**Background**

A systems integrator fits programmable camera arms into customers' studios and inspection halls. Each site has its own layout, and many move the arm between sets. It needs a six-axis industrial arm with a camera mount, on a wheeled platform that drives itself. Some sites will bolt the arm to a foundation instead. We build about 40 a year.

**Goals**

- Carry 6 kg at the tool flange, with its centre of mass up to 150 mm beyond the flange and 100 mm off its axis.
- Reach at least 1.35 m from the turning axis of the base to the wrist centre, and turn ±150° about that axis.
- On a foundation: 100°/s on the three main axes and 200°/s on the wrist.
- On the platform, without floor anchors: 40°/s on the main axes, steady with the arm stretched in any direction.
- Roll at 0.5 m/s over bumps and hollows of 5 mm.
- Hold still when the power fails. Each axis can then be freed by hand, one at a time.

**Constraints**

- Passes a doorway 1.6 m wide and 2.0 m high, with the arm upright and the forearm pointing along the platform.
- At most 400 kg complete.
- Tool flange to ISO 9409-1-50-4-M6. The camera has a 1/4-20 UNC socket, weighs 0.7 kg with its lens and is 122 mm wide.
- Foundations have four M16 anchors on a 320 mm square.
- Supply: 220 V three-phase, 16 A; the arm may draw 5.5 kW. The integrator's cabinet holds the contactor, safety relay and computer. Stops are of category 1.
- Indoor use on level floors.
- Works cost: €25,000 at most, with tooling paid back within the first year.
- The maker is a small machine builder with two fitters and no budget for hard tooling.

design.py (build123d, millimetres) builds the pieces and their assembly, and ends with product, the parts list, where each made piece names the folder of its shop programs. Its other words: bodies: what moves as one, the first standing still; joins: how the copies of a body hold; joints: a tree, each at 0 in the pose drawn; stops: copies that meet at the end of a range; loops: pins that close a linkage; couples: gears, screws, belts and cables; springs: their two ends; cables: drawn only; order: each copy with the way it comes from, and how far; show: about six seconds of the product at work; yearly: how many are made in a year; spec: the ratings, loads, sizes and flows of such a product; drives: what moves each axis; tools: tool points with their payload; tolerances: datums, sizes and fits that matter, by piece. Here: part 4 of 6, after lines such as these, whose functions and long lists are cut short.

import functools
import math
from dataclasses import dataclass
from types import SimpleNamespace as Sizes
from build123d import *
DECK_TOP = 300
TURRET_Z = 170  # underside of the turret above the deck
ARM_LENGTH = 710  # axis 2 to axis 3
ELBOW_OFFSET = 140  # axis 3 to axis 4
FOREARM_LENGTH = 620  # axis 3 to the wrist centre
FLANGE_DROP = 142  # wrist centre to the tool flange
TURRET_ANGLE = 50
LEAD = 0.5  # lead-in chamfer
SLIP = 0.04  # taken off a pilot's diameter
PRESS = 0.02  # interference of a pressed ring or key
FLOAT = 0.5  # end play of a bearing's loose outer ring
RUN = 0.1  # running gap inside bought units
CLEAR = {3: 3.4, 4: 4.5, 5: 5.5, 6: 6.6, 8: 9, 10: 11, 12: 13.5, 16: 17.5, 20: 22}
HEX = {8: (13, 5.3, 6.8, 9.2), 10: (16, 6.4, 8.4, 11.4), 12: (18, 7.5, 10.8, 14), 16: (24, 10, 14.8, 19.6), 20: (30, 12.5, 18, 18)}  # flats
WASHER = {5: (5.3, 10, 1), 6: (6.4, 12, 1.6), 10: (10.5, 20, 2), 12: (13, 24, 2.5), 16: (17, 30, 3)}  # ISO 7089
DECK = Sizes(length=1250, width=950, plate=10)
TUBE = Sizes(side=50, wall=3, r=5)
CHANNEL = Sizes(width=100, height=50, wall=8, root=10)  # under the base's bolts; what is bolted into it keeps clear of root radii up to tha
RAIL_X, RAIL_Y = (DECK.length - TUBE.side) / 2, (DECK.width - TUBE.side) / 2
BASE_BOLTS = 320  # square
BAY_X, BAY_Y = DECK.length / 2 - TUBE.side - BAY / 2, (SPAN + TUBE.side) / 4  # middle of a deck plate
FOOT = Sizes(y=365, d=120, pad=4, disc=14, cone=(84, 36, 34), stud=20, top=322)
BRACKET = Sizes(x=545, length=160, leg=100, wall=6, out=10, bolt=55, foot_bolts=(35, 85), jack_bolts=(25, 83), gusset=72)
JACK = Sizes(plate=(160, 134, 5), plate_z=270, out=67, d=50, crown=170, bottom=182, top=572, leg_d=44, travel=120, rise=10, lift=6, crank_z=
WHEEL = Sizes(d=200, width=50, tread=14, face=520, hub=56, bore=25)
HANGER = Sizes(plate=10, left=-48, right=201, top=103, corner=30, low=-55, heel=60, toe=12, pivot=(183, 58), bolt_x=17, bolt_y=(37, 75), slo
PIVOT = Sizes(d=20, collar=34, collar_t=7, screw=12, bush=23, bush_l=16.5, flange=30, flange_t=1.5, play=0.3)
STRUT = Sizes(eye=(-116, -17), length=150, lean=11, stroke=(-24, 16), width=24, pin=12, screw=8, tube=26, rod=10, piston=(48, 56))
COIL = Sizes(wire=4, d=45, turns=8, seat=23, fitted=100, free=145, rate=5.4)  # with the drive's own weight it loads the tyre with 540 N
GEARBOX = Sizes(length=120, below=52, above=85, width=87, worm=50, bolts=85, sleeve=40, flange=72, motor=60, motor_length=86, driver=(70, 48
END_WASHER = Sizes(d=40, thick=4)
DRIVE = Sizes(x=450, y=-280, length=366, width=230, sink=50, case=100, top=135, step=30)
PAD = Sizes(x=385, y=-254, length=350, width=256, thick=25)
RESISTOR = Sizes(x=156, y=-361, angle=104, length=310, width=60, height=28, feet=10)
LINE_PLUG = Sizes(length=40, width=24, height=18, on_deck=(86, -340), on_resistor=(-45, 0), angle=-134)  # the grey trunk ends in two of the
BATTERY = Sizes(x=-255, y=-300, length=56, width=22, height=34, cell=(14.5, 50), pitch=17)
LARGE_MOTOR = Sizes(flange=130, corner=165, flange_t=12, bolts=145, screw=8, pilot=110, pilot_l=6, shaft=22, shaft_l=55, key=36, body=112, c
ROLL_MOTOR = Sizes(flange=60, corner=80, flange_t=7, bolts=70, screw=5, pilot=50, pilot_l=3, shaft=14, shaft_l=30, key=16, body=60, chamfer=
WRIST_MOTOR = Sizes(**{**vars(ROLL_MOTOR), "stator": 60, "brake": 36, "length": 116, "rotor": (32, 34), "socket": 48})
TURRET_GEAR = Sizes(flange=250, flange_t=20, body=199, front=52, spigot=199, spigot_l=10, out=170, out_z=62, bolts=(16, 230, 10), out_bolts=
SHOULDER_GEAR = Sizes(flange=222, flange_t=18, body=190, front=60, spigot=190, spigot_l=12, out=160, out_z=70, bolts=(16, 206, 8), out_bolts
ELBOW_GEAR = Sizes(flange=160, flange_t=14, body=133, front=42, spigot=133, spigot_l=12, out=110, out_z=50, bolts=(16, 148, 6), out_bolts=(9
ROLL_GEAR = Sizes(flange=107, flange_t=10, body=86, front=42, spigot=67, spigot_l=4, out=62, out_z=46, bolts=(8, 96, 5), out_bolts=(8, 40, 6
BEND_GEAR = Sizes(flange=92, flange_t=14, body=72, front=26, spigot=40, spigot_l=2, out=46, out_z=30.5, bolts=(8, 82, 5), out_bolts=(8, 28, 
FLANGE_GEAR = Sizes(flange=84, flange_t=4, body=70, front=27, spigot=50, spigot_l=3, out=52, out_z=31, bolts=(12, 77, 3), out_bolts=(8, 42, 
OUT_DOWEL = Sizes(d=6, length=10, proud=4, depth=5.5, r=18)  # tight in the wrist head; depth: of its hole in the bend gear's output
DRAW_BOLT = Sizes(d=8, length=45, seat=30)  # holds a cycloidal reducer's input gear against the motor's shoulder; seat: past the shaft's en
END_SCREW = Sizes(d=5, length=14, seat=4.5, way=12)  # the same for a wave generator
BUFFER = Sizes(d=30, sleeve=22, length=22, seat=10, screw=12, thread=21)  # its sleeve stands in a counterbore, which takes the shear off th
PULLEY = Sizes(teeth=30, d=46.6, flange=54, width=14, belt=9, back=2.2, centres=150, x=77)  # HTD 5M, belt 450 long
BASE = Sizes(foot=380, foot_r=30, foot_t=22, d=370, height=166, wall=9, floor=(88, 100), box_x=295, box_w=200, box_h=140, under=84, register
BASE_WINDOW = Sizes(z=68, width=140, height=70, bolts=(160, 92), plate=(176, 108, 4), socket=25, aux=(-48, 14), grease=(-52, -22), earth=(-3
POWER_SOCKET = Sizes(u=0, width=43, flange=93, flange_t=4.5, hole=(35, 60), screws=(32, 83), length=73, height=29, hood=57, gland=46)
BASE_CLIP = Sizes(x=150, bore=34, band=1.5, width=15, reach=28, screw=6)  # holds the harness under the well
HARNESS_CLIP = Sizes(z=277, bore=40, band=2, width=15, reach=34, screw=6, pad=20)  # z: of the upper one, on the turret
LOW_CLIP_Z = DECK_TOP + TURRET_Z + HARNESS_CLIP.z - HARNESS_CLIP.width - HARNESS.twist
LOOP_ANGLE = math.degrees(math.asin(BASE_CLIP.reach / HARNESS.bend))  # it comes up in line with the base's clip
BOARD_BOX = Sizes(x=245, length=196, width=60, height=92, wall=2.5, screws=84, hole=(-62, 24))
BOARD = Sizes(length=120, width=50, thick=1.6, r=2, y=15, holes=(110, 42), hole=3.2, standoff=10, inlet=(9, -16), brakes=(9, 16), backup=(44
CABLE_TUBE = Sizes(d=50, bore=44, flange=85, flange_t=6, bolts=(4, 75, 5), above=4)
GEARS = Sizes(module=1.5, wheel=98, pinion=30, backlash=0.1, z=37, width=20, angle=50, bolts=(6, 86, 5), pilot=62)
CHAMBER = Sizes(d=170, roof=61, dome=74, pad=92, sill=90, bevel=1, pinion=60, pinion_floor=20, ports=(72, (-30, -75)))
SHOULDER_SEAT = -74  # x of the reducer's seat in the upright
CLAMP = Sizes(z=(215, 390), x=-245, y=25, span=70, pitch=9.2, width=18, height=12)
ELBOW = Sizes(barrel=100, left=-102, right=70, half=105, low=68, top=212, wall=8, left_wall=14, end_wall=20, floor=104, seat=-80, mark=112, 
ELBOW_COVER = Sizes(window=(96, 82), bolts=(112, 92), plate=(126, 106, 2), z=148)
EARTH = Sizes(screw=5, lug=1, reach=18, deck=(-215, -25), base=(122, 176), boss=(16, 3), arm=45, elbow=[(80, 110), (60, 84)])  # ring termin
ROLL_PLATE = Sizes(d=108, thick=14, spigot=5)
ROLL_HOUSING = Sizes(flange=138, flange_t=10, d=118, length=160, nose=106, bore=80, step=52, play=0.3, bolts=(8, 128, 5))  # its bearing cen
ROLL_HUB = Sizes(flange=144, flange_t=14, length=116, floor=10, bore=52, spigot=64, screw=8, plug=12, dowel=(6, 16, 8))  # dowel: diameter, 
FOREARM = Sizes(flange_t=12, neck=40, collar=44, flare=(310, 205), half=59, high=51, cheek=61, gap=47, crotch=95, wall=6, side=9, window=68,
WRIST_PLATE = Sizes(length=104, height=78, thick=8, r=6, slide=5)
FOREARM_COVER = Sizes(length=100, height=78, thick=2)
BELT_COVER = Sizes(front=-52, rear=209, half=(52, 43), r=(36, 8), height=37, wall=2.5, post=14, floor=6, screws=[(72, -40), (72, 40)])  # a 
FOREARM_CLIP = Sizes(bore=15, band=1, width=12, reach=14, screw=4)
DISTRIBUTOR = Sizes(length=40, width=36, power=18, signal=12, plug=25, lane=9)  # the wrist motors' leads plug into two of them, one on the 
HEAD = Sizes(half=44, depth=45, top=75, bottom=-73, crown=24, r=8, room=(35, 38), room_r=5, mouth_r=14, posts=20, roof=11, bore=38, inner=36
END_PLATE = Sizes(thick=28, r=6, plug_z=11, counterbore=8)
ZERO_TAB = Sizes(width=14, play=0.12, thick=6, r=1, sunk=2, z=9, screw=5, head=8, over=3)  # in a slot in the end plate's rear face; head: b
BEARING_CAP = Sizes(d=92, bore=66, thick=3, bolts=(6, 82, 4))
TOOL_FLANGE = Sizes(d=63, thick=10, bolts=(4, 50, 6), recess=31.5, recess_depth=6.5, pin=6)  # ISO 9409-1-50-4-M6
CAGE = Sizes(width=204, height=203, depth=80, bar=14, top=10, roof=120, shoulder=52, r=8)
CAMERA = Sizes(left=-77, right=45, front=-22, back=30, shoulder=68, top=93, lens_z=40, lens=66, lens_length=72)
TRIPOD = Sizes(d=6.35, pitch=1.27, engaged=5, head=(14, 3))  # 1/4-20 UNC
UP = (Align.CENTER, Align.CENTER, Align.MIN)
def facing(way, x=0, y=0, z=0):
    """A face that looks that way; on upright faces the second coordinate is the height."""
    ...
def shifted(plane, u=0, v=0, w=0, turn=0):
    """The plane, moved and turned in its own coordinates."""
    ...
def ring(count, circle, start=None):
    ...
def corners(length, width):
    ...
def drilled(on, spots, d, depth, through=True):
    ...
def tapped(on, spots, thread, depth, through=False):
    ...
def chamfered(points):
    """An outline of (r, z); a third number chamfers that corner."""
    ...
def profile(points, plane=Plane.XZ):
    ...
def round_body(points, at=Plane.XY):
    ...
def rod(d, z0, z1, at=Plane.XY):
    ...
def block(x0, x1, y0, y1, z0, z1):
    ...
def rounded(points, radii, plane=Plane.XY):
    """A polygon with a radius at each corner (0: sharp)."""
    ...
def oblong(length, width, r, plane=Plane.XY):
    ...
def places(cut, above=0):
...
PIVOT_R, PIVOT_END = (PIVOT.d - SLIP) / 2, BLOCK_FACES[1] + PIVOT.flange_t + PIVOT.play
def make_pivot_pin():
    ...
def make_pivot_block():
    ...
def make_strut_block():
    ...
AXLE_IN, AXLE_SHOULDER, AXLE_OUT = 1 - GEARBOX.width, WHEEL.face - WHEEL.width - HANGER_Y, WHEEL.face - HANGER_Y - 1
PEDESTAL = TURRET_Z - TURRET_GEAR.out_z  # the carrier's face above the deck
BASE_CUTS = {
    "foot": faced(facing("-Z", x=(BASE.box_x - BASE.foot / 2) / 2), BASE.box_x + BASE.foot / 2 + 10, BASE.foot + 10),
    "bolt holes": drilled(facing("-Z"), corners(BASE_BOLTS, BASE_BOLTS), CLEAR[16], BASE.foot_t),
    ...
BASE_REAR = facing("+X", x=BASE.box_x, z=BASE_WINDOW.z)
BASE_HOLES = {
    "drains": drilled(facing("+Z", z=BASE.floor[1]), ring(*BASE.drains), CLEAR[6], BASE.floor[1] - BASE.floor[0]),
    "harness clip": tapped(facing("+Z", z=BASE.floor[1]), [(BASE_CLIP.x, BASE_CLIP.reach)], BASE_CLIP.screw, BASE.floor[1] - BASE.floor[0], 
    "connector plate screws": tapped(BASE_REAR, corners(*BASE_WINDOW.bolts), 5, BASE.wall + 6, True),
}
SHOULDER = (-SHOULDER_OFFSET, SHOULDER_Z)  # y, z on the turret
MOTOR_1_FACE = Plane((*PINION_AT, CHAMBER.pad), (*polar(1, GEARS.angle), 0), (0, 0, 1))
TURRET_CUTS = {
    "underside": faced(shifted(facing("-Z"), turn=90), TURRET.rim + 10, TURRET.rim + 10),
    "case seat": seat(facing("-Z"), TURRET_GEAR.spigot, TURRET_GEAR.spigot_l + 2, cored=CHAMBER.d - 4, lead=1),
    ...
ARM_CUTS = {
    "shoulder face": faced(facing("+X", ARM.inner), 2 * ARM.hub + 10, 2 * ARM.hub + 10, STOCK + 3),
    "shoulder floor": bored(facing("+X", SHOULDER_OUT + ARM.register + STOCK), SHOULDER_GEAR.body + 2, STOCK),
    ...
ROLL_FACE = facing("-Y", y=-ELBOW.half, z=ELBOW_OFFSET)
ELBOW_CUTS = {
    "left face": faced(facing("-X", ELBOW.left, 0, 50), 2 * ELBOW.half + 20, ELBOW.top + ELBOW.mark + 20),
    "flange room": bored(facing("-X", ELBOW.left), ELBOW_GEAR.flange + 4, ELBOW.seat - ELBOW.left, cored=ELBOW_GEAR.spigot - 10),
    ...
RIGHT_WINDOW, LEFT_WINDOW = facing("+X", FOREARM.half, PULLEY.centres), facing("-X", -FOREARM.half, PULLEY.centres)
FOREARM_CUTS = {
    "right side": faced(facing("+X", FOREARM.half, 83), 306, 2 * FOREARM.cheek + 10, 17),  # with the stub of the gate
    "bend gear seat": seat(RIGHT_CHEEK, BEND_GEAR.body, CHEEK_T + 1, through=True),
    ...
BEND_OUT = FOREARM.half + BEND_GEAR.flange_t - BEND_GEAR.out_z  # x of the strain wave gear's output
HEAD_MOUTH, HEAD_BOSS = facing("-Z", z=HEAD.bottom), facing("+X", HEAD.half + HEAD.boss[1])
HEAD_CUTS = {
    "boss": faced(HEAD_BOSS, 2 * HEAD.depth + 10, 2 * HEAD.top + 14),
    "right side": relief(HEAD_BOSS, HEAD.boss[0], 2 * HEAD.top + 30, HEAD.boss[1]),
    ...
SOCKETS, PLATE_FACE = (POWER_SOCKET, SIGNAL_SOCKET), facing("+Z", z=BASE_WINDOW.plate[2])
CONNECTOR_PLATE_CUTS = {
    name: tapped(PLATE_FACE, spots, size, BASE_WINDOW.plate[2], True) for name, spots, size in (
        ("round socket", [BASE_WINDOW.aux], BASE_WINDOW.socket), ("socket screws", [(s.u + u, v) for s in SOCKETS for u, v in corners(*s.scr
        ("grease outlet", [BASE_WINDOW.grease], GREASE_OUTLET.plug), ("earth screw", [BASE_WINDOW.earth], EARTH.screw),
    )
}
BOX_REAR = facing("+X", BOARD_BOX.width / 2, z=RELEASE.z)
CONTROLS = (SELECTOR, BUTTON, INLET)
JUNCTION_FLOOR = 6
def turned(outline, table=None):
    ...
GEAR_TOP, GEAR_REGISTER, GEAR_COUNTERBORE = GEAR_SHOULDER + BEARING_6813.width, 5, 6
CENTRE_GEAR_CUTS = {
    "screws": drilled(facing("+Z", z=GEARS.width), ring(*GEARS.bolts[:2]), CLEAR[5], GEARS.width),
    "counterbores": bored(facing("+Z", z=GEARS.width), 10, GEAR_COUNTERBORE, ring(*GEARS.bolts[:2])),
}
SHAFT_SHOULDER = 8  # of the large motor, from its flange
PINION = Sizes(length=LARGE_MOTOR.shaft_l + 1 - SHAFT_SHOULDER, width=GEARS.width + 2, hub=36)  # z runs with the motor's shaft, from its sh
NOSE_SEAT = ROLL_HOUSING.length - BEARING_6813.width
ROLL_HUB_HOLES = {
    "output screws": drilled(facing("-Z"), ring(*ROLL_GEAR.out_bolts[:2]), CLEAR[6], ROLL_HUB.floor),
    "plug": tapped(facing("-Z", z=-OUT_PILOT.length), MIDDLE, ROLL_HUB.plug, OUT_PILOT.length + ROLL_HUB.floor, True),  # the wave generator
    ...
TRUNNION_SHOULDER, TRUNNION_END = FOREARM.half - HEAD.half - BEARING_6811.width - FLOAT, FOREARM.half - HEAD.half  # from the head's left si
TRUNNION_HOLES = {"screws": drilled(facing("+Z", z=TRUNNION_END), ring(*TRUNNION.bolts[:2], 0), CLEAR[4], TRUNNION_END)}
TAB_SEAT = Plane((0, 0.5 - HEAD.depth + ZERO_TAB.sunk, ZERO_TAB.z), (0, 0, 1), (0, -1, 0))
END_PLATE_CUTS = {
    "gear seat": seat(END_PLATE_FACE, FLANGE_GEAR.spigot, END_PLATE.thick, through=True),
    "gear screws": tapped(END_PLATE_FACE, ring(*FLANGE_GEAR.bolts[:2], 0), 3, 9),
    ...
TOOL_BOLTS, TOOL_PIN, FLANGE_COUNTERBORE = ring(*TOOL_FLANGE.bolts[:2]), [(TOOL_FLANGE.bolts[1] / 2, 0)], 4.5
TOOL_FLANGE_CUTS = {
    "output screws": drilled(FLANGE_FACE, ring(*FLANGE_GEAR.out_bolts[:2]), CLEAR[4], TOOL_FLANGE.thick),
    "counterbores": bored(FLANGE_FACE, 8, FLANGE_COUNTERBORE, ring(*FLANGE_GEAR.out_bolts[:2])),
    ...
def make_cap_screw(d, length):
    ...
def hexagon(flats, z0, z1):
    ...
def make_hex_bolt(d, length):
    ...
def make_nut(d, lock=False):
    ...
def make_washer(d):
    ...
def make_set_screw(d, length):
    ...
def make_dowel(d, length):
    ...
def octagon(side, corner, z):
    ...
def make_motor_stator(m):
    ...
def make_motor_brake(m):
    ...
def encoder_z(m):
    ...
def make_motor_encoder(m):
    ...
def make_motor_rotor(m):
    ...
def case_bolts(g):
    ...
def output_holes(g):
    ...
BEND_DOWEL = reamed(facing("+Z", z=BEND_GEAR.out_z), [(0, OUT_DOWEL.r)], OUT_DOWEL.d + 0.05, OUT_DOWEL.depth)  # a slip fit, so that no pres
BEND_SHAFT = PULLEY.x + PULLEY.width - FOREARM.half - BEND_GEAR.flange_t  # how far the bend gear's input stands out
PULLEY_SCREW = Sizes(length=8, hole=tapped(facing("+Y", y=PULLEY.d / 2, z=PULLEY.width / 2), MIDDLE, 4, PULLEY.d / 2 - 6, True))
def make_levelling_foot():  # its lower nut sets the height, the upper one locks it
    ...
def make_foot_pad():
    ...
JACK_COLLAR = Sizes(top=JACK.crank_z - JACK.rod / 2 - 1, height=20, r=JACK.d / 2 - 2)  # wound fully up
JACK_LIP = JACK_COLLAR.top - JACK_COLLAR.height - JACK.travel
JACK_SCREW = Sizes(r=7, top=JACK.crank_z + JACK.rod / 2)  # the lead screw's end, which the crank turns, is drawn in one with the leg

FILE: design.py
def make_jack_body():
    length, height, thick = JACK.plate
    r, leg, middle = JACK.d / 2, JACK.leg_d / 2 + RUN, JACK.plate_z + 60
    with BuildPart() as jack:
        revolve(profile(chamfered([
            (leg, JACK.bottom), (r, JACK.bottom), (r, JACK.top, 2), (r - 3, JACK.top), (r - 3, JACK.top - 2), (0, JACK.top - 2), (0, JACK_COLLAR.top + 0.5), (leg - 4, JACK_COLLAR.top + 0.5), (leg - 4, JACK_COLLAR.top),
            (JACK_COLLAR.r + RUN, JACK_COLLAR.top), (JACK_COLLAR.r + RUN, JACK_LIP), (leg, JACK_LIP),
        ])), Axis.Z)
        extrude(oblong(length, height, 8, facing("-Y", y=JACK.out, z=JACK.plate_z + height / 2)), thick)
        extrude(profile([(-44, 0), (-32, -8), (32, -8), (44, 0)], facing("-Y", y=JACK.out, z=JACK.plate_z + height)), thick, dir=(0, -1, 0), mode=Mode.SUBTRACT)
        extrude(oblong(80, height - 14, 6, facing("-Y", y=JACK.out - thick, z=JACK.plate_z + height / 2 - 3)), 8, taper=25)
        with BuildPart():  # swivel bracket
            add(block(-40, 40, r - 1.5, JACK.out - thick - 8, middle - 56, middle + 56))
            add(block(-40, 40, r - 1.5, JACK.out - thick - 12, middle - 52, middle + 52), mode=Mode.SUBTRACT)
            add(rod(64, r - 1.5, JACK.out - thick - 8, facing("+Y", z=middle + 4)))
            for side in (-1, 1):  # tabs that fold down from its top
                tab = facing("+Y", side * 30, r - 1.5, middle + 38)
                extrude(oblong(20, 34, 3, tab), 4)
                add(rod(7, 0, 4, shifted(tab, 0, -7)), mode=Mode.SUBTRACT)
        with BuildPart():  # the crank's bearing, the far end of its shaft and its spring clip
            add([rod(24, 0, r + 2, facing("-Y", z=JACK.crank_z)), rod(JACK.rod, 0, r + 5, facing("+Y", z=JACK.crank_z))])
            with Locations((0, -7, JACK.crank_z - 32)):
                Torus(r - 1, 2)
            add(rod(JACK.d - 2, 0, 600), mode=Mode.SUBTRACT)
        with BuildLine() as pin:  # handle of the locking pin
            FilletPolyline((15, 36, JACK.pin_z), (112, 36, JACK.pin_z), (112, 36, JACK.pin_z - 70), radius=16)
        with BuildSketch(facing("+X", 15, 36, JACK.pin_z)):
            Circle(5)
        sweep(path=pin.line)
        add(rod(2 * (JACK_SCREW.r + RUN), JACK_COLLAR.top, JACK_SCREW.top + JACK.rise + 2), mode=Mode.SUBTRACT)
        add([rod(JACK.rod + 2 * RUN, 0, r + 2, facing("-Y", z=JACK.crank_z)), rod(JACK.rod + 4 + 2 * RUN, 14 - RUN, 18 + RUN, facing("-Y", z=JACK.crank_z))], mode=Mode.SUBTRACT)
        spots = [(side * BRACKET.bolt, DECK_TOP + z) for side in (-1, 1) for z in (*BRACKET.jack_bolts, 2, -20)]
        machine({"bolts": drilled(facing("-Y", y=JACK.out - thick), spots, CLEAR[10], thick)})
    return jack.part


JACK_AXLE = Sizes(d=12, z=JACK.wheel[0] / 2, fork=JACK.wheel[1] / 2 + 3)
KING_PIN = Sizes(d=20, length=40, head=(28, 5))


def king_pin(play=0):
    r, head, neck, top = KING_PIN.d / 2 + play, KING_PIN.head[0] / 2 + play, JACK.crown + KING_PIN.length - play, JACK.crown + KING_PIN.length + KING_PIN.head[1] + play
    return [(0, top), (head, top), (head, neck), (r, neck), (r, JACK.crown)]


def make_jack_leg():
    """The inner tube, which the lead screw slides."""
    r, end = JACK.leg_d / 2, JACK_COLLAR.top - JACK.rise
    collar = end - JACK_COLLAR.height
    with BuildPart() as leg:
        revolve(profile([*king_pin(RUN), (r, JACK.crown), (r, collar), (JACK_COLLAR.r, collar), (JACK_COLLAR.r, end), (JACK_SCREW.r, end), (JACK_SCREW.r, JACK_SCREW.top), (0, JACK_SCREW.top)]), Axis.Z)
    return leg.part


def make_jack_fork():
    """It trails toward +x, and swivels on its king pin under the leg."""
    crown, fork = JACK.crown, JACK_AXLE.fork
    side = [(-34, crown - 6), (-28, crown - 50), (JACK.trail - 10, JACK_AXLE.z - 14), (JACK.trail + 16, JACK_AXLE.z - 8), (34, crown - 30), (34, crown - 6)]
    with BuildPart() as caster:
        revolve(profile([*king_pin(), (0, crown)]), Axis.Z)
        with BuildPart() as top:
            add(block(-34, 34, -fork - 4, fork + 4, crown - 16, crown))
            fillet(top.edges().group_by(Axis.Z)[-1], 5)
        for y in (-fork, fork + 4):
            extrude(rounded(side, (0, 20, 10, 10, 0, 0), Plane.XZ.offset(-y)), 4, dir=(0, -1, 0))
        axle = facing("+Y", JACK.trail, 0, JACK_AXLE.z)
        add([rod(JACK_AXLE.d, -fork - 16, fork + 12, axle), axle * hexagon(19, fork + 4, fork + 12), axle * hexagon(19, -fork - 14, -fork - 4)])
    return caster.part


def make_jack_wheel():
    d, width = JACK.wheel
    r, w, hub, bore = d / 2, width / 2, JACK_AXLE.fork - 0.5, JACK_AXLE.d / 2 + RUN
    half = [(bore, hub), (14, hub), (16, 5), (r - 22, 5), (r - 20, w), (r - 5, w), (r, w - 8), (r, 1.5), (r - 1.5, 0.5)]
    with BuildPart() as wheel:
        revolve(profile([*half, *[(a, -b) for a, b in half[::-1]]]), Axis.Z)
        with PolarLocations(r / 2 - 2, 6):
            Box(r - 32, 4, width - 10)
    return wheel.part


def make_jack_crank():
    """Its shaft points to +z, out of the tube; the arm hangs toward -y."""
    start, out = JACK_SCREW.r + 1, JACK.d / 2 + 18
    with BuildPart() as crank:
        with BuildLine() as path:
            FilletPolyline((0, 0, start), (0, 0, out), (0, -JACK.crank - 12, out), radius=14)
        with BuildSketch(Plane.XY.offset(start)):
            Circle(JACK.rod / 2)
        sweep(path=path.line)
        add([rod(JACK.rod + 4, 14, 18), Pos(0, -JACK.crank) * rod(10, out, out + JACK.rod / 2 + 2)])
    return crank.part


def make_jack_grip():
    d, length = JACK.grip
    return turned([(0, 0), (d / 2 - 3, 0), (d / 2, length / 3), (d / 2, 2 * length / 3), (d / 2 - 3, length, 1), (6, length), (6, length - 4), (0, length - 4)])


def make_drive_wheel():
    """z = 0 is its inner face."""
    rim, w, hub = WHEEL.d / 2 - WHEEL.tread, WHEEL.width, WHEEL.hub / 2
    with BuildPart() as wheel:
        revolve(profile(chamfered([(WHEEL.bore / 2, 0, LEAD), (hub, 0), (hub + 2, 18), (rim - 8, 18), (rim - 6, 0), (rim, 0), (rim, w), (rim - 6, w), (rim - 8, 26), (hub + 2, 26), (hub, w, 2), (WHEEL.bore / 2, w)])), Axis.Z)
        with Locations((0, 0, 20)), PolarLocations((rim + hub) / 2 - 2, 3, 20):
            Box(rim - hub - 2, 8, 22, align=UP)
        add(keyway(WHEEL.bore, 0, w), mode=Mode.SUBTRACT)
    return wheel.part


def make_drive_tyre():
    r = WHEEL.d / 2
    with BuildPart() as tyre:
        revolve(rounded([(r - WHEEL.tread, 0), (r, 0), (r, WHEEL.width), (r - WHEEL.tread, WHEEL.width)], (0, 5, 5, 0), Plane.XZ), Axis.Z)
    return tyre.part


GEARBOX_HOLES = {"face": tapped(facing("+Z"), GEARBOX_BOLTS, 8, 14)}


def gearbox_sleeve(gap=0.0):
    r, w = GEARBOX.sleeve / 2 + gap, GEARBOX.width
    return [(r, -w), (r, -w / 2 - 12 - gap), (r + 14, -w / 2 - 12 - gap), (r + 14, -w / 2 + 12 + gap), (r, -w / 2 + 12 + gap), (r, 0)]


DRIVER_FACE = facing("-Z", GEARBOX.flange + GEARBOX.motor_length / 2, GEARBOX.worm, -(GEARBOX.width + GEARBOX.motor) / 2 - GEARBOX.driver[2])


def make_gear_motor():
    """z = 0 is the face on the hanger; the motor lies along +x, above the output."""
    w, worm = GEARBOX.width, facing("+X", 0, GEARBOX.worm, -GEARBOX.width / 2)
    with BuildPart() as unit:
        extrude(oblong(GEARBOX.length, GEARBOX.above + GEARBOX.below, 10, Plane((0, (GEARBOX.above - GEARBOX.below) / 2, -w))), w)
        with Locations((-GEARBOX.length / 2, 14, -w / 2)), GridLocations(1, 13, 1, 8):  # fins
            Box(14, 7, w - 16, mode=Mode.SUBTRACT)
        add([rod(22, -GEARBOX.length / 2 - 4, -50, shifted(worm, -GEARBOX.worm - 8)), rod(GEARBOX.motor + 8, 50, GEARBOX.flange, worm)])
        extrude(worm * octagon(GEARBOX.motor, 8, GEARBOX.flange), GEARBOX.motor_length, dir=(1, 0, 0))
        extrude(oblong(*GEARBOX.driver[:2], 4, DRIVER_FACE), -GEARBOX.driver[2] - 4)
        revolve(profile([(0, -w), *gearbox_sleeve(RUN), (0, 0)]), Axis.Z, mode=Mode.SUBTRACT)
        machine(GEARBOX_HOLES)
    return unit.part


def make_gear_motor_output():
    with BuildPart() as sleeve:
        revolve(profile([(WHEEL.bore / 2, -GEARBOX.width), *gearbox_sleeve(), (WHEEL.bore / 2, 0)]), Axis.Z)
        add(keyway(WHEEL.bore, -GEARBOX.width, 0), mode=Mode.SUBTRACT)
    return sleeve.part


def make_pivot_bush():
    """Its flange lies on z = 0."""
    r, outer = PIVOT.d / 2, PIVOT.bush / 2 + PRESS
    return turned([(r, PIVOT.flange_t, LEAD), (PIVOT.flange / 2, PIVOT.flange_t), (PIVOT.flange / 2, 0), (outer, 0), (outer, PIVOT.flange_t - PIVOT.bush_l, LEAD), (r, PIVOT.flange_t - PIVOT.bush_l)])


# The strut's origin is its lower eye, whose axis is y; it reaches along z
STRUT_EYE = Sizes(d=22, width=20)
SEAT_R, SEAT_T, SEAT_PILOT = COIL.d / 2 + 1.5, 4, COIL.d / 2 - COIL.wire - 0.5
PISTON_R = STRUT.tube / 2 - 3


def strut_end(outline, z):
    """A turned half of the strut, with its eye."""
    eye = facing("+Y", z=z)
    with BuildPart() as part:
        revolve(profile(chamfered(outline)), Axis.Z)
        add(rod(STRUT_EYE.d, -STRUT_EYE.width / 2, STRUT_EYE.width / 2, eye))
        add(rod(STRUT.pin + RUN, -STRUT.width, STRUT.width, eye), mode=Mode.SUBTRACT)
    return part.part


def make_strut_body():
    z, tube, gland = COIL.seat, STRUT.tube / 2, STRUT.rod / 2 + RUN / 2
    floor, roof = STRUT.piston[0] - STRUT.stroke[1], STRUT.piston[1] - STRUT.stroke[0]
    outside = [(0, 0), (7, 0), (7, z - SEAT_T), (SEAT_R, z - SEAT_T, 1), (SEAT_R, z), (SEAT_PILOT, z), (SEAT_PILOT, z + SEAT_T, 1), (tube, z + SEAT_T), (tube, roof + 8, 1)]
    return strut_end([*outside, (gland, roof + 8), (gland, roof), (PISTON_R + RUN / 2, roof), (PISTON_R + RUN / 2, floor), (0, floor)], 0)


def make_strut_rod():
    z, r, (low, high) = COIL.seat + COIL.fitted, STRUT.rod / 2, STRUT.piston
    outline = [(0, low), (PISTON_R, low), (PISTON_R, high), (r, high), (r, z - SEAT_T), (SEAT_PILOT, z - SEAT_T, 1), (SEAT_PILOT, z), (SEAT_R, z), (SEAT_R, z + SEAT_T, 1), (7, z + SEAT_T), (7, STRUT.length), (0, STRUT.length)]
    return strut_end(outline, STRUT.length)


def make_strut_spring():
    with BuildPart() as spring:
        with BuildLine() as coil:
            Helix(COIL.fitted / COIL.turns, COIL.fitted, (COIL.d - COIL.wire) / 2, (0, 0, COIL.seat))
        with BuildSketch(Plane(coil.line @ 0, z_dir=coil.line % 0)):
            Circle(COIL.wire / 2)
        sweep(path=coil.line, is_frenet=True)
        add(block(-COIL.d, COIL.d, -COIL.d, COIL.d, COIL.seat, COIL.seat + COIL.fitted), mode=Mode.INTERSECT)  # ground ends
    return spring.part


def make_strut_sleeve():
    bore, r, half, eye = CLEAR[STRUT.screw] / 2, STRUT.pin / 2, STRUT.width / 2, STRUT_EYE.width / 2 + FLOAT
    return turned([(bore, -half), (r + 2, -half), (r + 2, -eye), (r, -eye), (r, eye), (r + 2, eye), (r + 2, half), (bore, half)])


# Places on the drive; a plug's lead leaves along its -y
DRIVE_LEDGE = DRIVE.step / 2 - DRIVE.width / 2 - 2
MOTOR_TERMINALS = [Pos(u, DRIVE_LEDGE, DRIVE.case) for u in (-150, -70, 55, 135)] + [Pos(u, DRIVE.width / 2 + 11, DRIVE.case) * Rot(0, 0, 180) for u in (135, -150)]
RESISTOR_TERMINAL = Pos(-8, DRIVE_LEDGE, DRIVE.case)
ENCODER_TRUNK_PLUG = Pos(60, DRIVE.width / 2 + 11, DRIVE.sink + 12) * Rot(0, 0, 180)
CONTROL_PLUG = Pos(DRIVE.length / 2 + 3, -50, DRIVE.case + 10) * Rot(0, 0, 90)
DRIVE_PORTS = [(-34, 38), (-32, 71)]  # in its top: field bus, stop lead


def make_servo_drive():
    x, y, front = DRIVE.length / 2, DRIVE.width / 2, DRIVE.step - DRIVE.width / 2
    with BuildPart() as drive:
        add([block(-x + 8, x - 8, -y + 2, y - 2, 0, DRIVE.sink), block(-x, x, -y, y, DRIVE.sink, DRIVE.sink + 3), block(-x + 8, x - 8, -y, y, DRIVE.sink + 3, DRIVE.case), block(-x + 8, x - 8, front, y, DRIVE.case, DRIVE.top)])
        for face, rows in ((facing("-Y", y=-y, z=(DRIVE.sink + DRIVE.case) / 2 + 2), 4), (facing("-Y", y=front, z=DRIVE.top - 15), 3)):  # vents
            with Locations(face), GridLocations(9, 9, 37, rows):
                Box(6, 6, 6, mode=Mode.SUBTRACT)
        with Locations(facing("-Y", y=2 - y, z=DRIVE.sink / 2)), GridLocations(12, 1, 27, 1):  # heat sink
            Box(7, DRIVE.sink - 10, 40, mode=Mode.SUBTRACT)
        with Locations(*[(u, -50, DRIVE.top) for u in (-115, -42, 86, 150)], (-108, 98, DRIVE.top)):  # windows of the axis displays
            Box(28, 20, 3, mode=Mode.SUBTRACT)
        with Locations(*[(*port, DRIVE.top) for port in DRIVE_PORTS]):
            Box(16, 14, 8)
        machine({"wall screws": drilled(facing("+Z", z=DRIVE.sink + 3), corners(DRIVE.length - 8, DRIVE.width - 70), CLEAR[4], 3)})
    return drive.part


def make_drive_terminal(poles):
    with BuildPart() as terminal:
        Box(8 * poles + 2, 22, 16, align=UP)
        with Locations((0, 0, 16)), GridLocations(8, 1, poles, 1):
            Cylinder(2.2, 6, mode=Mode.SUBTRACT)
    return terminal.part


def make_drive_plug(width):
    with BuildPart() as plug:
        extrude(profile([(-width / 2, 11), (-width / 2, 0), (-10, -11), (10, -11), (width / 2, 0), (width / 2, 11)], Plane.XY), 16, dir=(0, 0, 1))
    return plug.part


RESISTOR_FEET = (-100, 135)


def make_line_plug():
    """A mated pair along x: the seam between its housings, and the latch."""
    with BuildPart() as plug:
        extrude(oblong(LINE_PLUG.length, LINE_PLUG.width - 2, 1), LINE_PLUG.height - 1)
        add(block(-2, LINE_PLUG.length / 4, -LINE_PLUG.width / 2, LINE_PLUG.width / 2, 0, LINE_PLUG.height))
        add(block(-12, 4, -3, 3, LINE_PLUG.height - 1, LINE_PLUG.height + 3))
    return plug.part


def make_braking_resistor():
    with BuildPart() as resistor:
        with Locations((0, 0, RESISTOR.feet)):
            Box(RESISTOR.length, RESISTOR.width, RESISTOR.height, align=UP)
        chamfer(resistor.edges().filter_by(Axis.X), 2)
        with BuildSketch(Plane.XY.offset(RESISTOR.feet + RESISTOR.height)):  # fixing slots
            with GridLocations(RESISTOR.length, 1, 2, 1):
                SlotOverall(32, 6)
        extrude(amount=-4, mode=Mode.SUBTRACT)
        with Locations(*[(u, 0, 0) for u in RESISTOR_FEET]):
            Box(20, RESISTOR.width - 6, RESISTOR.feet, align=UP)
    return resistor.part


def make_battery_holder():
    with BuildPart() as holder:
        extrude(oblong(BATTERY.length, BATTERY.width, 3), BATTERY.height)
        with Locations((0, 0, BATTERY.height - 14)), GridLocations(BATTERY.pitch, 1, 3, 1):
            Cylinder(BATTERY.cell[0] / 2, 14, align=UP, mode=Mode.SUBTRACT)
    return holder.part


def make_battery_cell():
    d, length = BATTERY.cell
    return turned([(0, 0), (d / 2, 0), (d / 2, length - 1, 1), (2.5, length - 1), (2.5, length), (0, length)])


# ================================================================ camera: its origin is the tripod socket, the lens looks along -y
MOUNT_Y = CAMERA.front - 10
BAYONET = [(0, 0), (0, -5), (27, -5), (27, -3), (25, -3), (25, 0)]  # EF mount, 54 across its lugs


def make_camera():
    with BuildPart() as camera:
        front_view = [(CAMERA.left, 0), (CAMERA.right, 0), (CAMERA.right, CAMERA.shoulder - 4), (26, CAMERA.shoulder + 4), (-60, CAMERA.shoulder + 6), (CAMERA.left, CAMERA.shoulder - 4)]
        extrude(rounded(front_view, (4, 6, 8, 0, 12, 8), Plane.XZ.offset(-CAMERA.back)), CAMERA.back - CAMERA.front, dir=(0, -1, 0))
        fillet(camera.faces().filter_by(Axis.Y).edges(), 3)
        with BuildPart() as grip:
            extrude(oblong(36, 60, 15, Plane((CAMERA.left + 18.5, CAMERA.front + 8, 0))), CAMERA.shoulder - 2)
            fillet(grip.edges().group_by(Axis.Z)[-1], 10)
        add(lofted([oblong(64, 58, 12, Plane((0, -2, CAMERA.shoulder - 6))), oblong(36, 52, 9, Plane((0, -4, CAMERA.top - 2)))]))  # prism
        add([block(-10, 10, 0, 20, CAMERA.top - 3, CAMERA.top), Pos(-50, 12) * rod(20, CAMERA.shoulder, CAMERA.shoulder + 10)])  # shoe and dial
        add(rod(CAMERA.lens + 6, 0, -MOUNT_Y, facing("-Y", z=CAMERA.lens_z)))
        add([rod(TRIPOD.d, 0, TRIPOD.engaged + 1.5), round_body(BAYONET, facing("-Y", 0, MOUNT_Y, CAMERA.lens_z))], mode=Mode.SUBTRACT)
    return camera.part


def make_lens():
    r, end = CAMERA.lens / 2, CAMERA.lens_length - 10
    return turned([*BAYONET[1:], (r - 2, 0), (r - 2, 8), (r, 10), (r, 40), (r - 1, 40), (r - 1, 44), (r - 0.5, 44), (r - 0.5, 54), (r - 3, 56), (r - 3, end), (r - 5, end), (r - 6, end - 3), (19, end - 4), (17, end - 9), (0, end - 6)])


def make_tripod_screw():
    head, height = TRIPOD.head
    with BuildPart() as screw:
        add(turned([(0, -CAGE.bar - TRIPOD.engaged), (TRIPOD.d / 2, -CAGE.bar - TRIPOD.engaged, LEAD), (TRIPOD.d / 2, 0), (head / 2, 0), (head / 2, height, 1.5), (0, height)]))
        add(block(-head, head, -1, 1, height / 2, height), mode=Mode.SUBTRACT)  # coin slot
    return screw.part

def at(way, x=0, y=0, z=0):
    return facing(way, x, y, z).location


def heads(origin, cut, grip):
    """Places of the screws that go into a row of tapped holes through that much of other pieces."""
    return [origin * place for place in places(cut, grip)]


def along(place, z):
    return place * Pos(0, 0, z)


OVER = Rot(180, 0, 0)
HALF_TURNS = [Rot(0, 0, 0), Rot(0, 0, 180)]
AT_DECK = Pos(0, 0, DECK_TOP)
RAIL_Z = DECK_TOP - TUBE.side / 2
AT_BRACKETS = [turn * Pos(end * BRACKET.x, -BRACKET_Y, DECK_TOP) for turn in HALF_TURNS for end in (-1, 1)]
AT_JACKS = [bracket * Pos(0, -JACK.out, -DECK_TOP) for bracket in AT_BRACKETS]
AT_FORKS = [Pos(jack.position) * Rot(0, 0, angle) for jack, angle in zip(AT_JACKS, JACK.swivel)]
AT_JACK_WHEELS = [fork * at("+Y", JACK.trail, 0, JACK_AXLE.z) for fork in AT_FORKS]
AT_CRANKS = [jack * at("-Y", z=JACK.crank_z) for jack in AT_JACKS]
AT_FEET = [Pos(x, y, 0) for x, y in corners(2 * RAIL_X, 2 * FOOT.y)]
AT_HANGERS = [turn * Pos(0, -HANGER_Y, WHEEL.d / 2) for turn in HALF_TURNS]
AT_AXLES = [hanger * at("-Y") for hanger in AT_HANGERS]
AT_PIVOTS = [hanger * at("+Y", HANGER.pivot[0], 0, HANGER.pivot[1]) for hanger in AT_HANGERS]
AT_STRUTS = [hanger * Pos(STRUT.eye[0], STRUT.width / 2, STRUT.eye[1]) * Rot(0, -STRUT.lean, 0) for hanger in AT_HANGERS]
AT_STRUT_EYES = [strut * at("+Y", z=z) * turn for strut in AT_STRUTS for z, turn in ((0, Rot()), (STRUT.length, OVER))]  # z points to the screw's head
AT_DRIVE = Pos(DRIVE.x, DRIVE.y, DECK_TOP + PAD.thick)
AT_RESISTOR = Pos(RESISTOR.x, RESISTOR.y, DECK_TOP) * Rot(0, 0, RESISTOR.angle)
AT_LINE_PLUGS = [Pos(*LINE_PLUG.on_deck, DECK_TOP) * Rot(0, 0, 90), AT_RESISTOR * Pos(*LINE_PLUG.on_resistor, RESISTOR.feet + RESISTOR.height) * Rot(0, 0, LINE_PLUG.angle)]
AT_BATTERY = Pos(BATTERY.x, BATTERY.y, DECK_TOP) * Rot(0, 0, TURRET_ANGLE - 90)
AT_CONNECTOR_PLATE = AT_DECK * BASE_REAR.location
AT_PLATE_FACE = along(AT_CONNECTOR_PLATE, BASE_WINDOW.plate[2])
AT_POWER, AT_SIGNAL = (AT_PLATE_FACE * Pos(s.u, 0) for s in SOCKETS)
AT_GLAND = along(AT_POWER, POWER_SOCKET.height + POWER_SOCKET.hood)
AT_AUX, AT_GREASE_OUTLET = AT_PLATE_FACE * Pos(BASE_WINDOW.aux), AT_PLATE_FACE * Pos(BASE_WINDOW.grease)
AT_GREASE_ELBOW = heads(AT_DECK, BASE_CUTS["grease outlet"], 0)[0]

AT_BASE_CLIP = AT_DECK * at("-Z", BASE_CLIP.x, BASE_CLIP.reach, BASE.floor[0]) * Rot(0, 0, 180)
AT_HARNESS_BRACKET = along(AT_DECK, -DECK.plate) * Rot(0, 0, LOOP_ANGLE)
AT_BOARD_BOX = AT_DECK * Pos(BOARD_BOX.x, 0, BASE.box_h)
AT_BOARD = AT_BOARD_BOX * Pos(0, BOARD.y, BOARD.standoff) * Rot(0, 0, 90)
AT_SELECTOR, AT_BUTTON, AT_INLET = (AT_BOARD_BOX * BOX_REAR.location * Pos(control.y, 0) for control in CONTROLS)
AT_CABLE_TUBE = along(AT_DECK, BASE.under)

ARM_FRAME = Rot(0, 0, TURRET_ANGLE - 90)  # x to the right of the arm, -y ahead of it
AT_TURRET = ARM_FRAME * Pos(0, 0, DECK_TOP + TURRET_Z)
AT_ARM = AT_TURRET * Pos(0, *SHOULDER)
AT_ELBOW = along(AT_ARM, ARM_LENGTH)
AT_WRIST = AT_ELBOW * Pos(0, -FOREARM_LENGTH, ELBOW_OFFSET)

AT_ZERO = Rot(0, 0, -90)  # the turret's frame in the middle of its range, where the harness lies untwisted
AT_HARNESS_CLIPS = [place * Rot(0, 0, -90) for place in heads(AT_HARNESS_BRACKET, HARNESS_BRACKET_HOLES["clip screw"], 0) + heads(AT_TURRET, TURRET_CUTS["harness clip screw"], 0)]
AT_CLIP_INSERTS = [along(AT_ZERO, LOW_CLIP_Z), along(AT_TURRET, HARNESS_CLIP.z)]
AT_GEAR_1 = AT_TURRET * at("-Z")
AT_CARRIER_1 = Pos(AT_TURRET.position) * at("-Z")
AT_CENTRE_GEAR = AT_TURRET * Pos(0, 0, GEARS.z) * Rot(0, 0, GEARS.angle)
AT_SLEEVE = AT_TURRET * Rot(0, 0, GEARS.angle) * at("-Z")
AT_MOTOR_1 = AT_TURRET * MOTOR_1_FACE.location * OVER * Rot(0, 0, 180)
AT_ROTOR_1 = AT_MOTOR_1 * Rot(0, 0, 180 / GEARS.pinion)
AT_PINION = along(AT_ROTOR_1, SHAFT_SHOULDER)
AT_GEAR_2 = AT_ARM * at("-X", SHOULDER_SEAT)
AT_MOTOR_2 = along(AT_GEAR_2, SHOULDER_GEAR.motor)
AT_GEAR_3 = AT_ELBOW * at("-X", ELBOW.seat)
AT_MOTOR_3 = along(AT_GEAR_3, ELBOW_GEAR.motor)
AT_ROLL = AT_ELBOW * ROLL_FACE.location
AT_GEAR_4 = along(AT_ROLL, ROLL_PLATE.thick)
AT_MOTOR_4 = along(AT_GEAR_4, ROLL_GEAR.motor)
AT_HUB = along(AT_GEAR_4, ROLL_GEAR.out_z)
AT_GEAR_5 = AT_WRIST * at("-X", FOREARM.half + BEND_GEAR.flange_t)
AT_MOTOR_5 = AT_WRIST * RIGHT_WINDOW.location * Rot(0, 0, -90)
AT_WRIST_PLATE = AT_WRIST * RIGHT_WINDOW.location
COVER_SEATS = heads(AT_WRIST, FOREARM_CUTS["cover screws"], FOREARM_COVER.thick)  # its two lower screws also hold the clip and the distributors
AT_FOREARM_CLIP, AT_DISTRIBUTORS = COVER_SEATS[2] * Rot(0, 0, 180), [COVER_SEATS[3], along(COVER_SEATS[3], DISTRIBUTOR.power)]
AT_PULLEYS = [along(AT_MOTOR_5, PULLEY.x - FOREARM.half), along(AT_GEAR_5, -BEND_SHAFT)]
AT_TRUNNION = AT_WRIST * at("-X", -HEAD.half)
AT_END_PLATE = AT_WRIST * HEAD_MOUTH.location
AT_TAB_SEAT = AT_END_PLATE * TAB_SEAT.location
AT_GEAR_6 = along(AT_END_PLATE, END_PLATE.thick)
AT_MOTOR_6 = AT_END_PLATE * Rot(0, 0, 180)
AT_FLANGE = along(AT_GEAR_6, FLANGE_GEAR.out_z)
AT_CAGE = along(AT_WRIST, -FLANGE_DROP)
AT_CAMERA = along(AT_CAGE, CAGE.bar - CAGE.height)
AT_BUFFERS = heads(AT_TURRET, TURRET_CUTS["stop"], BUFFER.seat) + heads(AT_TURRET, TURRET_CUTS["shoulder stops"], BUFFER.seat) + heads(AT_ELBOW, ELBOW_CUTS["stops"], BUFFER.seat)
AT_CHANNELS = [Pos(end * BASE_BOLTS / 2, 0, DECK_TOP) * Rot(0, 0, 90) * OVER for end in (-1, 1)]
AT_EARTHS = [  # deck, elbow, its link to the lower arm, lower arm, base, connector plate
    heads(AT_CHANNELS[1], CHANNEL_HOLES["earth screw"], 0)[0] * Rot(0, 0, 90), *[place * Rot(0, 0, turn) for place, turn in zip(heads(AT_ELBOW, ELBOW_CUTS["earth screws"], 0), (0, -90))],
    *heads(AT_ARM, ARM_CUTS["earth screw"], 0), *heads(AT_DECK, BASE_CUTS["earth screw"], 0), AT_CONNECTOR_PLATE * Pos(BASE_WINDOW.earth) * Rot(0, 180, 0),
]
AT_FACE_O_RINGS = [*heads(AT_DECK, BASE_CUTS["cable tube groove"], 0), *heads(AT_ARM, ARM_CUTS["shoulder groove"], 0), *heads(AT_ARM, ARM_CUTS["elbow groove"], 0)]
AT_END_WASHERS = [place for axle in AT_AXLES for place in (along(axle, AXLE_OUT + 1), along(axle, AXLE_IN - 1) * OVER)]
AT_PIVOT_WASHERS = [along(pivot, PIVOT_END) for pivot in AT_PIVOTS]


def at_plug(motor, turn=0):
    return motor * at("+Y", 0, LARGE_MOTOR.plug, -LARGE_MOTOR.socket) * Rot(0, 0, turn)


AT_PLUGS = [at_plug(AT_MOTOR_1), at_plug(AT_MOTOR_2, -90), at_plug(AT_MOTOR_3, -90)]
AT_ENCODER_PLUG = AT_MOTOR_2 * at("+Y", 0, LARGE_MOTOR.plug, encoder_z(LARGE_MOTOR))


def motor_screws(motor, m):
    return [motor * Pos(u, v, -m.flange_t) * OVER for u, v in ring(4, m.bolts)]


def case_screws(gear, g):
    return [gear * Pos(u, v, g.flange_t) for u, v in case_bolts(g)]


def cap(d, length, spots):
    return f"ISO4762 M{d}x{length}", functools.partial(make_cap_screw, d, length), spots


def bolt(d, length, spots):
    return f"ISO4017 M{d}x{length}", functools.partial(make_hex_bolt, d, length), spots


def lock_nut(d, bolts, grip):
    return f"ISO7040 M{d}", functools.partial(make_nut, d, True), [along(place, -grip) * OVER for place in bolts]


def washer(d, spots):
    return f"ISO7089 M{d}", functools.partial(make_washer, d), spots


def on_washers(d, spots):
    return [along(place, WASHER[d][2]) for place in spots]


def set_screw(d, length, spots):
    return f"ISO4026 M{d}x{length}", functools.partial(make_set_screw, d, length), spots


FOOT_BOLTS = [[bracket * Pos(side * BRACKET.bolt, y, BRACKET.wall) for side in (-1, 1) for y in BRACKET.foot_bolts] for bracket in AT_BRACKETS]
on_plate = lambda place: abs(place.position.X) < RAIL_X - 1 and abs(place.position.Y) < RAIL_Y - 1
RAIL_BOLTS = [place for four in FOOT_BOLTS for place in four if not on_plate(place)]
PLATE_BOLTS = [place for four in FOOT_BOLTS for place in four if on_plate(place)]
JACK_BOLTS = [bracket * at("-Y", side * BRACKET.bolt, -JACK.plate[2], z) for bracket in AT_BRACKETS for side in (-1, 1) for z in BRACKET.jack_bolts]
WHEEL_SEATS = [hanger * Pos(x, y, DECK_TOP - WHEEL.d / 2) for hanger in AT_HANGERS for spots in HANGER_BOLTS.values() for x, y in spots]
BASE_SEATS = heads(AT_DECK, BASE_CUTS["bolt seats"], -BASE_CUTS["bolt seats"].depth)
BASE_GRIP = BASE.foot_t - BASE_CUTS["bolt seats"].depth + CHANNEL.wall
CAGE_SEATS = [AT_CAGE * at("-Z", u, v, -CAGE.top) for u, v in TOOL_BOLTS]
SHOULDER_SEATS, ELBOW_SEATS = heads(AT_ARM, ARM_CUTS["shoulder screws"], 0), heads(AT_ARM, ARM_CUTS["elbow screws"], 0)
PLATE_SEATS = heads(AT_WRIST, FOREARM_CUTS["motor plate screws"], WRIST_PLATE.thick)

# name: standard, shape, places
# Screws on shafts, gears and pulleys, and those that clamp nylon, are set with thread lock; all plugs with thread seal
FASTENERS = {
    "Foot nut": (f"ISO4032 M{FOOT.stud}", functools.partial(make_nut, FOOT.stud), [along(foot, z) for z in (DECK_TOP - TUBE.side - HEX[FOOT.stud][2], DECK_TOP) for foot in AT_FEET]),
    "Rail bolt": bolt(10, 70, RAIL_BOLTS),
    "Rail nut": lock_nut(10, RAIL_BOLTS, BRACKET.wall + TUBE.side),
    "Plate bolt": bolt(10, 30, PLATE_BOLTS),
    "Plate nut": lock_nut(10, PLATE_BOLTS, BRACKET.wall + DECK.plate),
    "Jack bolt": bolt(10, 25, JACK_BOLTS),
    "Jack nut": lock_nut(10, JACK_BOLTS, BRACKET.wall + JACK.plate[2]),
    "Hanger washer": washer(10, WHEEL_SEATS),
    "Hanger bolt": bolt(10, 30, on_washers(10, WHEEL_SEATS)),
    "Pivot bolt": bolt(PIVOT.screw, 30, [along(pivot, -HANGER.plate) * OVER for pivot in AT_PIVOTS]),
    "Pivot screw": cap(8, 20, [along(place, END_WASHER.thick) for place in AT_PIVOT_WASHERS]),
    "Strut screw": cap(STRUT.screw, 35, [along(eye, STRUT.width / 2) for eye in AT_STRUT_EYES]),
    "Gear motor screw": cap(8, 22, [place for axle in AT_AXLES for place in heads(axle, GEARBOX_HOLES["face"], HANGER.plate)]),
    "Axle screw": cap(8, 20, [along(place, END_WASHER.thick) for place in AT_END_WASHERS]),
    "Base washer": washer(16, BASE_SEATS),
    "Base bolt": bolt(16, 55, on_washers(16, BASE_SEATS)),
    "Base nut": lock_nut(16, BASE_SEATS, BASE_GRIP),
    "Connector plate screw": cap(5, 12, heads(AT_DECK, BASE_HOLES["connector plate screws"], BASE_WINDOW.plate[2])),
    "Socket screw": cap(4, 8, heads(AT_CONNECTOR_PLATE, CONNECTOR_PLATE_CUTS["socket screws"], POWER_SOCKET.flange_t)),
    "Base clip screw": cap(BASE_CLIP.screw, 14, [along(AT_BASE_CLIP, 2 * BASE_CLIP.band)]),
    "Harness clip screw": cap(HARNESS_CLIP.screw, 14, [along(clip, 2 * HARNESS_CLIP.band) for clip in AT_HARNESS_CLIPS]),
    "Board screw": cap(3, 6, heads(AT_DECK, BASE_CUTS["standoffs"], BOARD.standoff + BOARD.thick)),
    "Board box screw": cap(4, 100, heads(AT_DECK, BASE_CUTS["board box screws"], BOARD_BOX.height)),
    "Cable tube screw": cap(5, 16, heads(AT_DECK, BASE_CUTS["cable tube screws"], CABLE_TUBE.flange_t)),
    "Turret carrier screw": cap(12, 40, heads(AT_CARRIER_1, output_holes(TURRET_GEAR)["output"], PEDESTAL - BASE.under)),
    "Turret case screw": cap(10, 40, case_screws(AT_GEAR_1, TURRET_GEAR)),
    "Centre gear screw": cap(5, 25, heads(AT_CENTRE_GEAR, CENTRE_GEAR_CUTS["counterbores"], -GEAR_COUNTERBORE)),
    "Pinion screw, thread lock": cap(8, 20, [along(AT_PINION, PINION.length + END_WASHER.thick)]),
    "Turret motor screw": cap(8, 25, motor_screws(AT_MOTOR_1, LARGE_MOTOR)),
    "Buffer screw": cap(BUFFER.screw, 50, [along(place, BUFFER.length) for place in AT_BUFFERS]),
    "Shoulder case screw": cap(8, 35, case_screws(AT_GEAR_2, SHOULDER_GEAR)),
    "Draw bolt": cap(DRAW_BOLT.d, DRAW_BOLT.length, [along(motor, LARGE_MOTOR.shaft_l + DRAW_BOLT.seat) for motor in (AT_MOTOR_2, AT_MOTOR_3)]),
    "Wave generator screw": cap(END_SCREW.d, END_SCREW.length, [along(motor, WRIST_MOTOR.shaft_l + END_SCREW.seat) for motor in (AT_MOTOR_4, AT_MOTOR_6)]),
    "Shoulder motor screw": cap(8, 22, motor_screws(AT_MOTOR_2, LARGE_MOTOR)),
    "Shoulder carrier washer": washer(12, SHOULDER_SEATS),
    "Shoulder carrier screw": cap(12, 45, on_washers(12, SHOULDER_SEATS)),
    "Grease plug": set_screw(10, 10, heads(AT_ARM, ARM_CUTS["shoulder grease plug"], 0) + heads(AT_ARM, ARM_CUTS["elbow grease plug"], 0)),
    "Drain plug": set_screw(8, 8, heads(AT_TURRET, TURRET_CUTS["grease ports"], 0) + heads(AT_TURRET, TURRET_CUTS["shoulder drain"], 0) + heads(AT_ELBOW, ELBOW_CUTS["drain plug"], 0)),
    "Clamp screw": cap(5, 20, heads(AT_ARM, ARM_CUTS["clamp screws"], CLAMP.height)),
    "Elbow carrier washer": washer(10, ELBOW_SEATS),
    "Elbow carrier screw": cap(10, 35, on_washers(10, ELBOW_SEATS)),
    "Elbow case screw": cap(6, 25, case_screws(AT_GEAR_3, ELBOW_GEAR)),
    "Elbow motor screw": cap(8, 25, motor_screws(AT_MOTOR_3, LARGE_MOTOR)),
    "Elbow cover screw": cap(4, 10, heads(AT_ELBOW, ELBOW_CUTS["cover screws"], ELBOW_COVER.plate[2])),
    "Junction box screw": cap(4, 14, heads(AT_ELBOW, ELBOW_CUTS["junction box screws"], JUNCTION_FLOOR)),
    "Roll motor screw": cap(5, 14, motor_screws(AT_MOTOR_4, ROLL_MOTOR)),
    "Roll gear screw": cap(5, 35, case_screws(AT_GEAR_4, ROLL_GEAR)),
    "Roll housing screw": cap(5, 20, heads(AT_ELBOW, ELBOW_CUTS["roll housing screws"], ROLL_HOUSING.flange_t)),
    "Roll hub screw": cap(6, 20, heads(AT_GEAR_4, output_holes(ROLL_GEAR)["output"], ROLL_HUB.floor)),
    "Roll hub plug": set_screw(ROLL_HUB.plug, 12, [along(AT_HUB, ROLL_HUB.floor)]),
    "Forearm dowel": ("ISO2338 {}x{}".format(*ROLL_HUB.dowel), functools.partial(make_dowel, *ROLL_HUB.dowel[:2]), heads(AT_HUB, ROLL_HUB_HOLES["dowel"], -ROLL_HUB.dowel[2])),
    "Forearm screw": cap(ROLL_HUB.screw, 25, heads(AT_HUB, ROLL_HUB_HOLES["forearm screws"], FOREARM.flange_t)),
    "Forearm cover screw": cap(4, 10, COVER_SEATS[:2]),
    "Forearm clip screw": cap(FOREARM_CLIP.screw, 14, [along(AT_FOREARM_CLIP, 2 * FOREARM_CLIP.band)]),
    "Distributor screw": cap(4, 40, [along(AT_DISTRIBUTORS[1], DISTRIBUTOR.signal)]),
    "Bend motor screw": cap(5, 14, motor_screws(AT_MOTOR_5, WRIST_MOTOR)),
    "Motor plate washer": washer(5, PLATE_SEATS),
    "Motor plate screw": cap(5, 16, on_washers(5, PLATE_SEATS)),
    "Pulley screw": set_screw(4, PULLEY_SCREW.length, [pulley * at("+Y", 0, WRIST_MOTOR.shaft / 2 + PULLEY_SCREW.length - SLIP / 4, PULLEY.width / 2) for pulley in AT_PULLEYS]),
    "Belt cover screw": cap(4, 14, heads(AT_WRIST, FOREARM_CUTS["belt cover screws"], BELT_COVER.floor)),
    "Bend gear screw": cap(5, 25, heads(AT_WRIST, FOREARM_CUTS["bend gear screws"], BEND_GEAR.flange_t)),
    "Head screw": cap(5, 14, heads(AT_GEAR_5, output_holes(BEND_GEAR)["output"], BEND_OUT - HEAD.inner)),
    "Head dowel": (f"ISO2338 {OUT_DOWEL.d}x{OUT_DOWEL.length}", functools.partial(make_dowel, OUT_DOWEL.d, OUT_DOWEL.length), heads(AT_GEAR_5, BEND_DOWEL, -OUT_DOWEL.proud)),
    "Trunnion screw": cap(4, 22, heads(AT_TRUNNION, TRUNNION_HOLES["screws"], 0)),
    "Bearing cap screw": cap(4, 10, heads(AT_WRIST, FOREARM_CUTS["bearing cap screws"], BEARING_CAP.thick)),
    "End plate dowel": ("ISO2338 4x12", functools.partial(make_dowel, 4, 12), heads(AT_WRIST, HEAD_CUTS["dowels"], -5)),
    "End plate screw": cap(5, 30, heads(AT_END_PLATE, END_PLATE_CUTS["counterbores"], -END_PLATE.counterbore)),
    "End plate plug": set_screw(8, 8, heads(AT_END_PLATE, END_PLATE_CUTS["grease plug"], 0)),
    "Zero tab screw": cap(ZERO_TAB.screw, 16, [along(AT_TAB_SEAT, ZERO_TAB.thick)]),
    "Flange motor screw": cap(5, 16, motor_screws(AT_MOTOR_6, WRIST_MOTOR)),
    "Flange gear screw": cap(3, 12, case_screws(AT_GEAR_6, FLANGE_GEAR)),
    "Tool flange screw": cap(4, 12, heads(AT_FLANGE, TOOL_FLANGE_CUTS["counterbores"], -FLANGE_COUNTERBORE)),
    "Tool pin": ("ISO2338 6x14", functools.partial(make_dowel, TOOL_FLANGE.pin, 14), heads(AT_FLANGE, TOOL_FLANGE_CUTS["pin hole"], -8)),
    "Cage washer": washer(6, CAGE_SEATS),
    "Cage screw": cap(6, 20, on_washers(6, CAGE_SEATS)),  # 1.4 N m, which the nylon bears
    "Earth screw": cap(EARTH.screw, 8, [along(place, EARTH.lug) for place in AT_EARTHS]),
}


def fitted(name):
    _, shape, spots = FASTENERS[name]
    return each(spots, shape())


def each(spots, piece):
    return [place * piece for place in spots]


if __name__ == "__main__":
    stator, brake, encoder, rotor = ({id(m): make(m) for m in (LARGE_MOTOR, ROLL_MOTOR, WRIST_MOTOR)} for make in (make_motor_stator, make_motor_brake, make_motor_encoder, make_motor_rotor))
    large, roll, wrist = id(LARGE_MOTOR), id(ROLL_MOTOR), id(WRIST_MOTOR)
    at_6813 = [along(AT_TURRET, CHAMBER.roof), along(AT_ROLL, NOSE_SEAT)]
    at_6811 = along(AT_TRUNNION, TRUNNION_SHOULDER)
    assembly = Compound(children=[
        *each([turn * Pos(0, -RAIL_Y, RAIL_Z) for turn in HALF_TURNS], make_side_rail()),  # Side rail
        *each([Pos(end * RAIL_X, 0, RAIL_Z) * Rot(0, 0, 90) for end in (-1, 1)], make_end_rail()),  # End rail
        *each(AT_CHANNELS, make_cross_channel()),  # Cross channel
        *each([Pos(end * BAY_X, 0, RAIL_Z) for end in (-1, 1)], make_centre_rail()),  # Centre rail
        *each([along(AT_DECK, -DECK.plate / 2) * turn * flip * Pos(BAY_X, BAY_Y) for flip in (Rot(), OVER) for turn in HALF_TURNS], make_deck_plate()),  # Deck plate
        along(AT_DECK, -DECK.plate) * make_centre_plate(),  # Centre plate-1
        AT_HARNESS_BRACKET * make_harness_bracket(),  # Harness bracket-1
        *each([along(place, -BRACKET.wall - CRUSH_LENGTH / 2) * Rot(0, 90, 0) for place in RAIL_BOLTS], make_rail_sleeve()),  # Rail sleeve
        *each([along(foot, DECK_TOP - CRUSH_LENGTH / 2) * Rot(0, 90, 0) for foot in AT_FEET], make_foot_sleeve()),  # Foot sleeve
        *each(AT_FEET, make_levelling_foot()),  # Levelling foot
        *each(AT_FEET, make_foot_pad()),  # Foot pad
        *each(AT_BRACKETS, make_jack_bracket()),  # Jack bracket
        *each([bracket * at("+X", -BRACKET.wall / 2, BRACKET.wall, BRACKET.wall) for bracket in AT_BRACKETS], make_gusset()),  # Gusset
        *each(AT_JACKS, make_jack_body()),  # Jack body
        *each(AT_JACKS, make_jack_leg()),  # Jack leg
        *each(AT_FORKS, make_jack_fork()),  # Jack fork
        *each(AT_JACK_WHEELS, make_jack_wheel()),  # Jack wheel
        *each(AT_CRANKS, make_jack_crank()),  # Jack crank
        *each([crank * Pos(0, -JACK.crank, JACK.d / 2 + JACK.rod / 2 + 20) for crank in AT_CRANKS], make_jack_grip()),  # Jack grip
        *each(AT_HANGERS, make_pivot_block()),  # Pivot block
        *each(AT_HANGERS, make_strut_block()),  # Strut block
        *each([place for pivot in AT_PIVOTS for place in (along(pivot, BLOCK_FACES[0]) * OVER, along(pivot, BLOCK_FACES[1]))], make_pivot_bush()),  # Pivot bush
        *each(AT_PIVOTS, make_pivot_pin()),  # Pivot pin
        *each(AT_STRUTS, make_strut_body()),  # Strut body
        *each(AT_STRUTS, make_strut_rod()),  # Strut rod
        *each(AT_STRUTS, make_strut_spring()),  # Strut spring
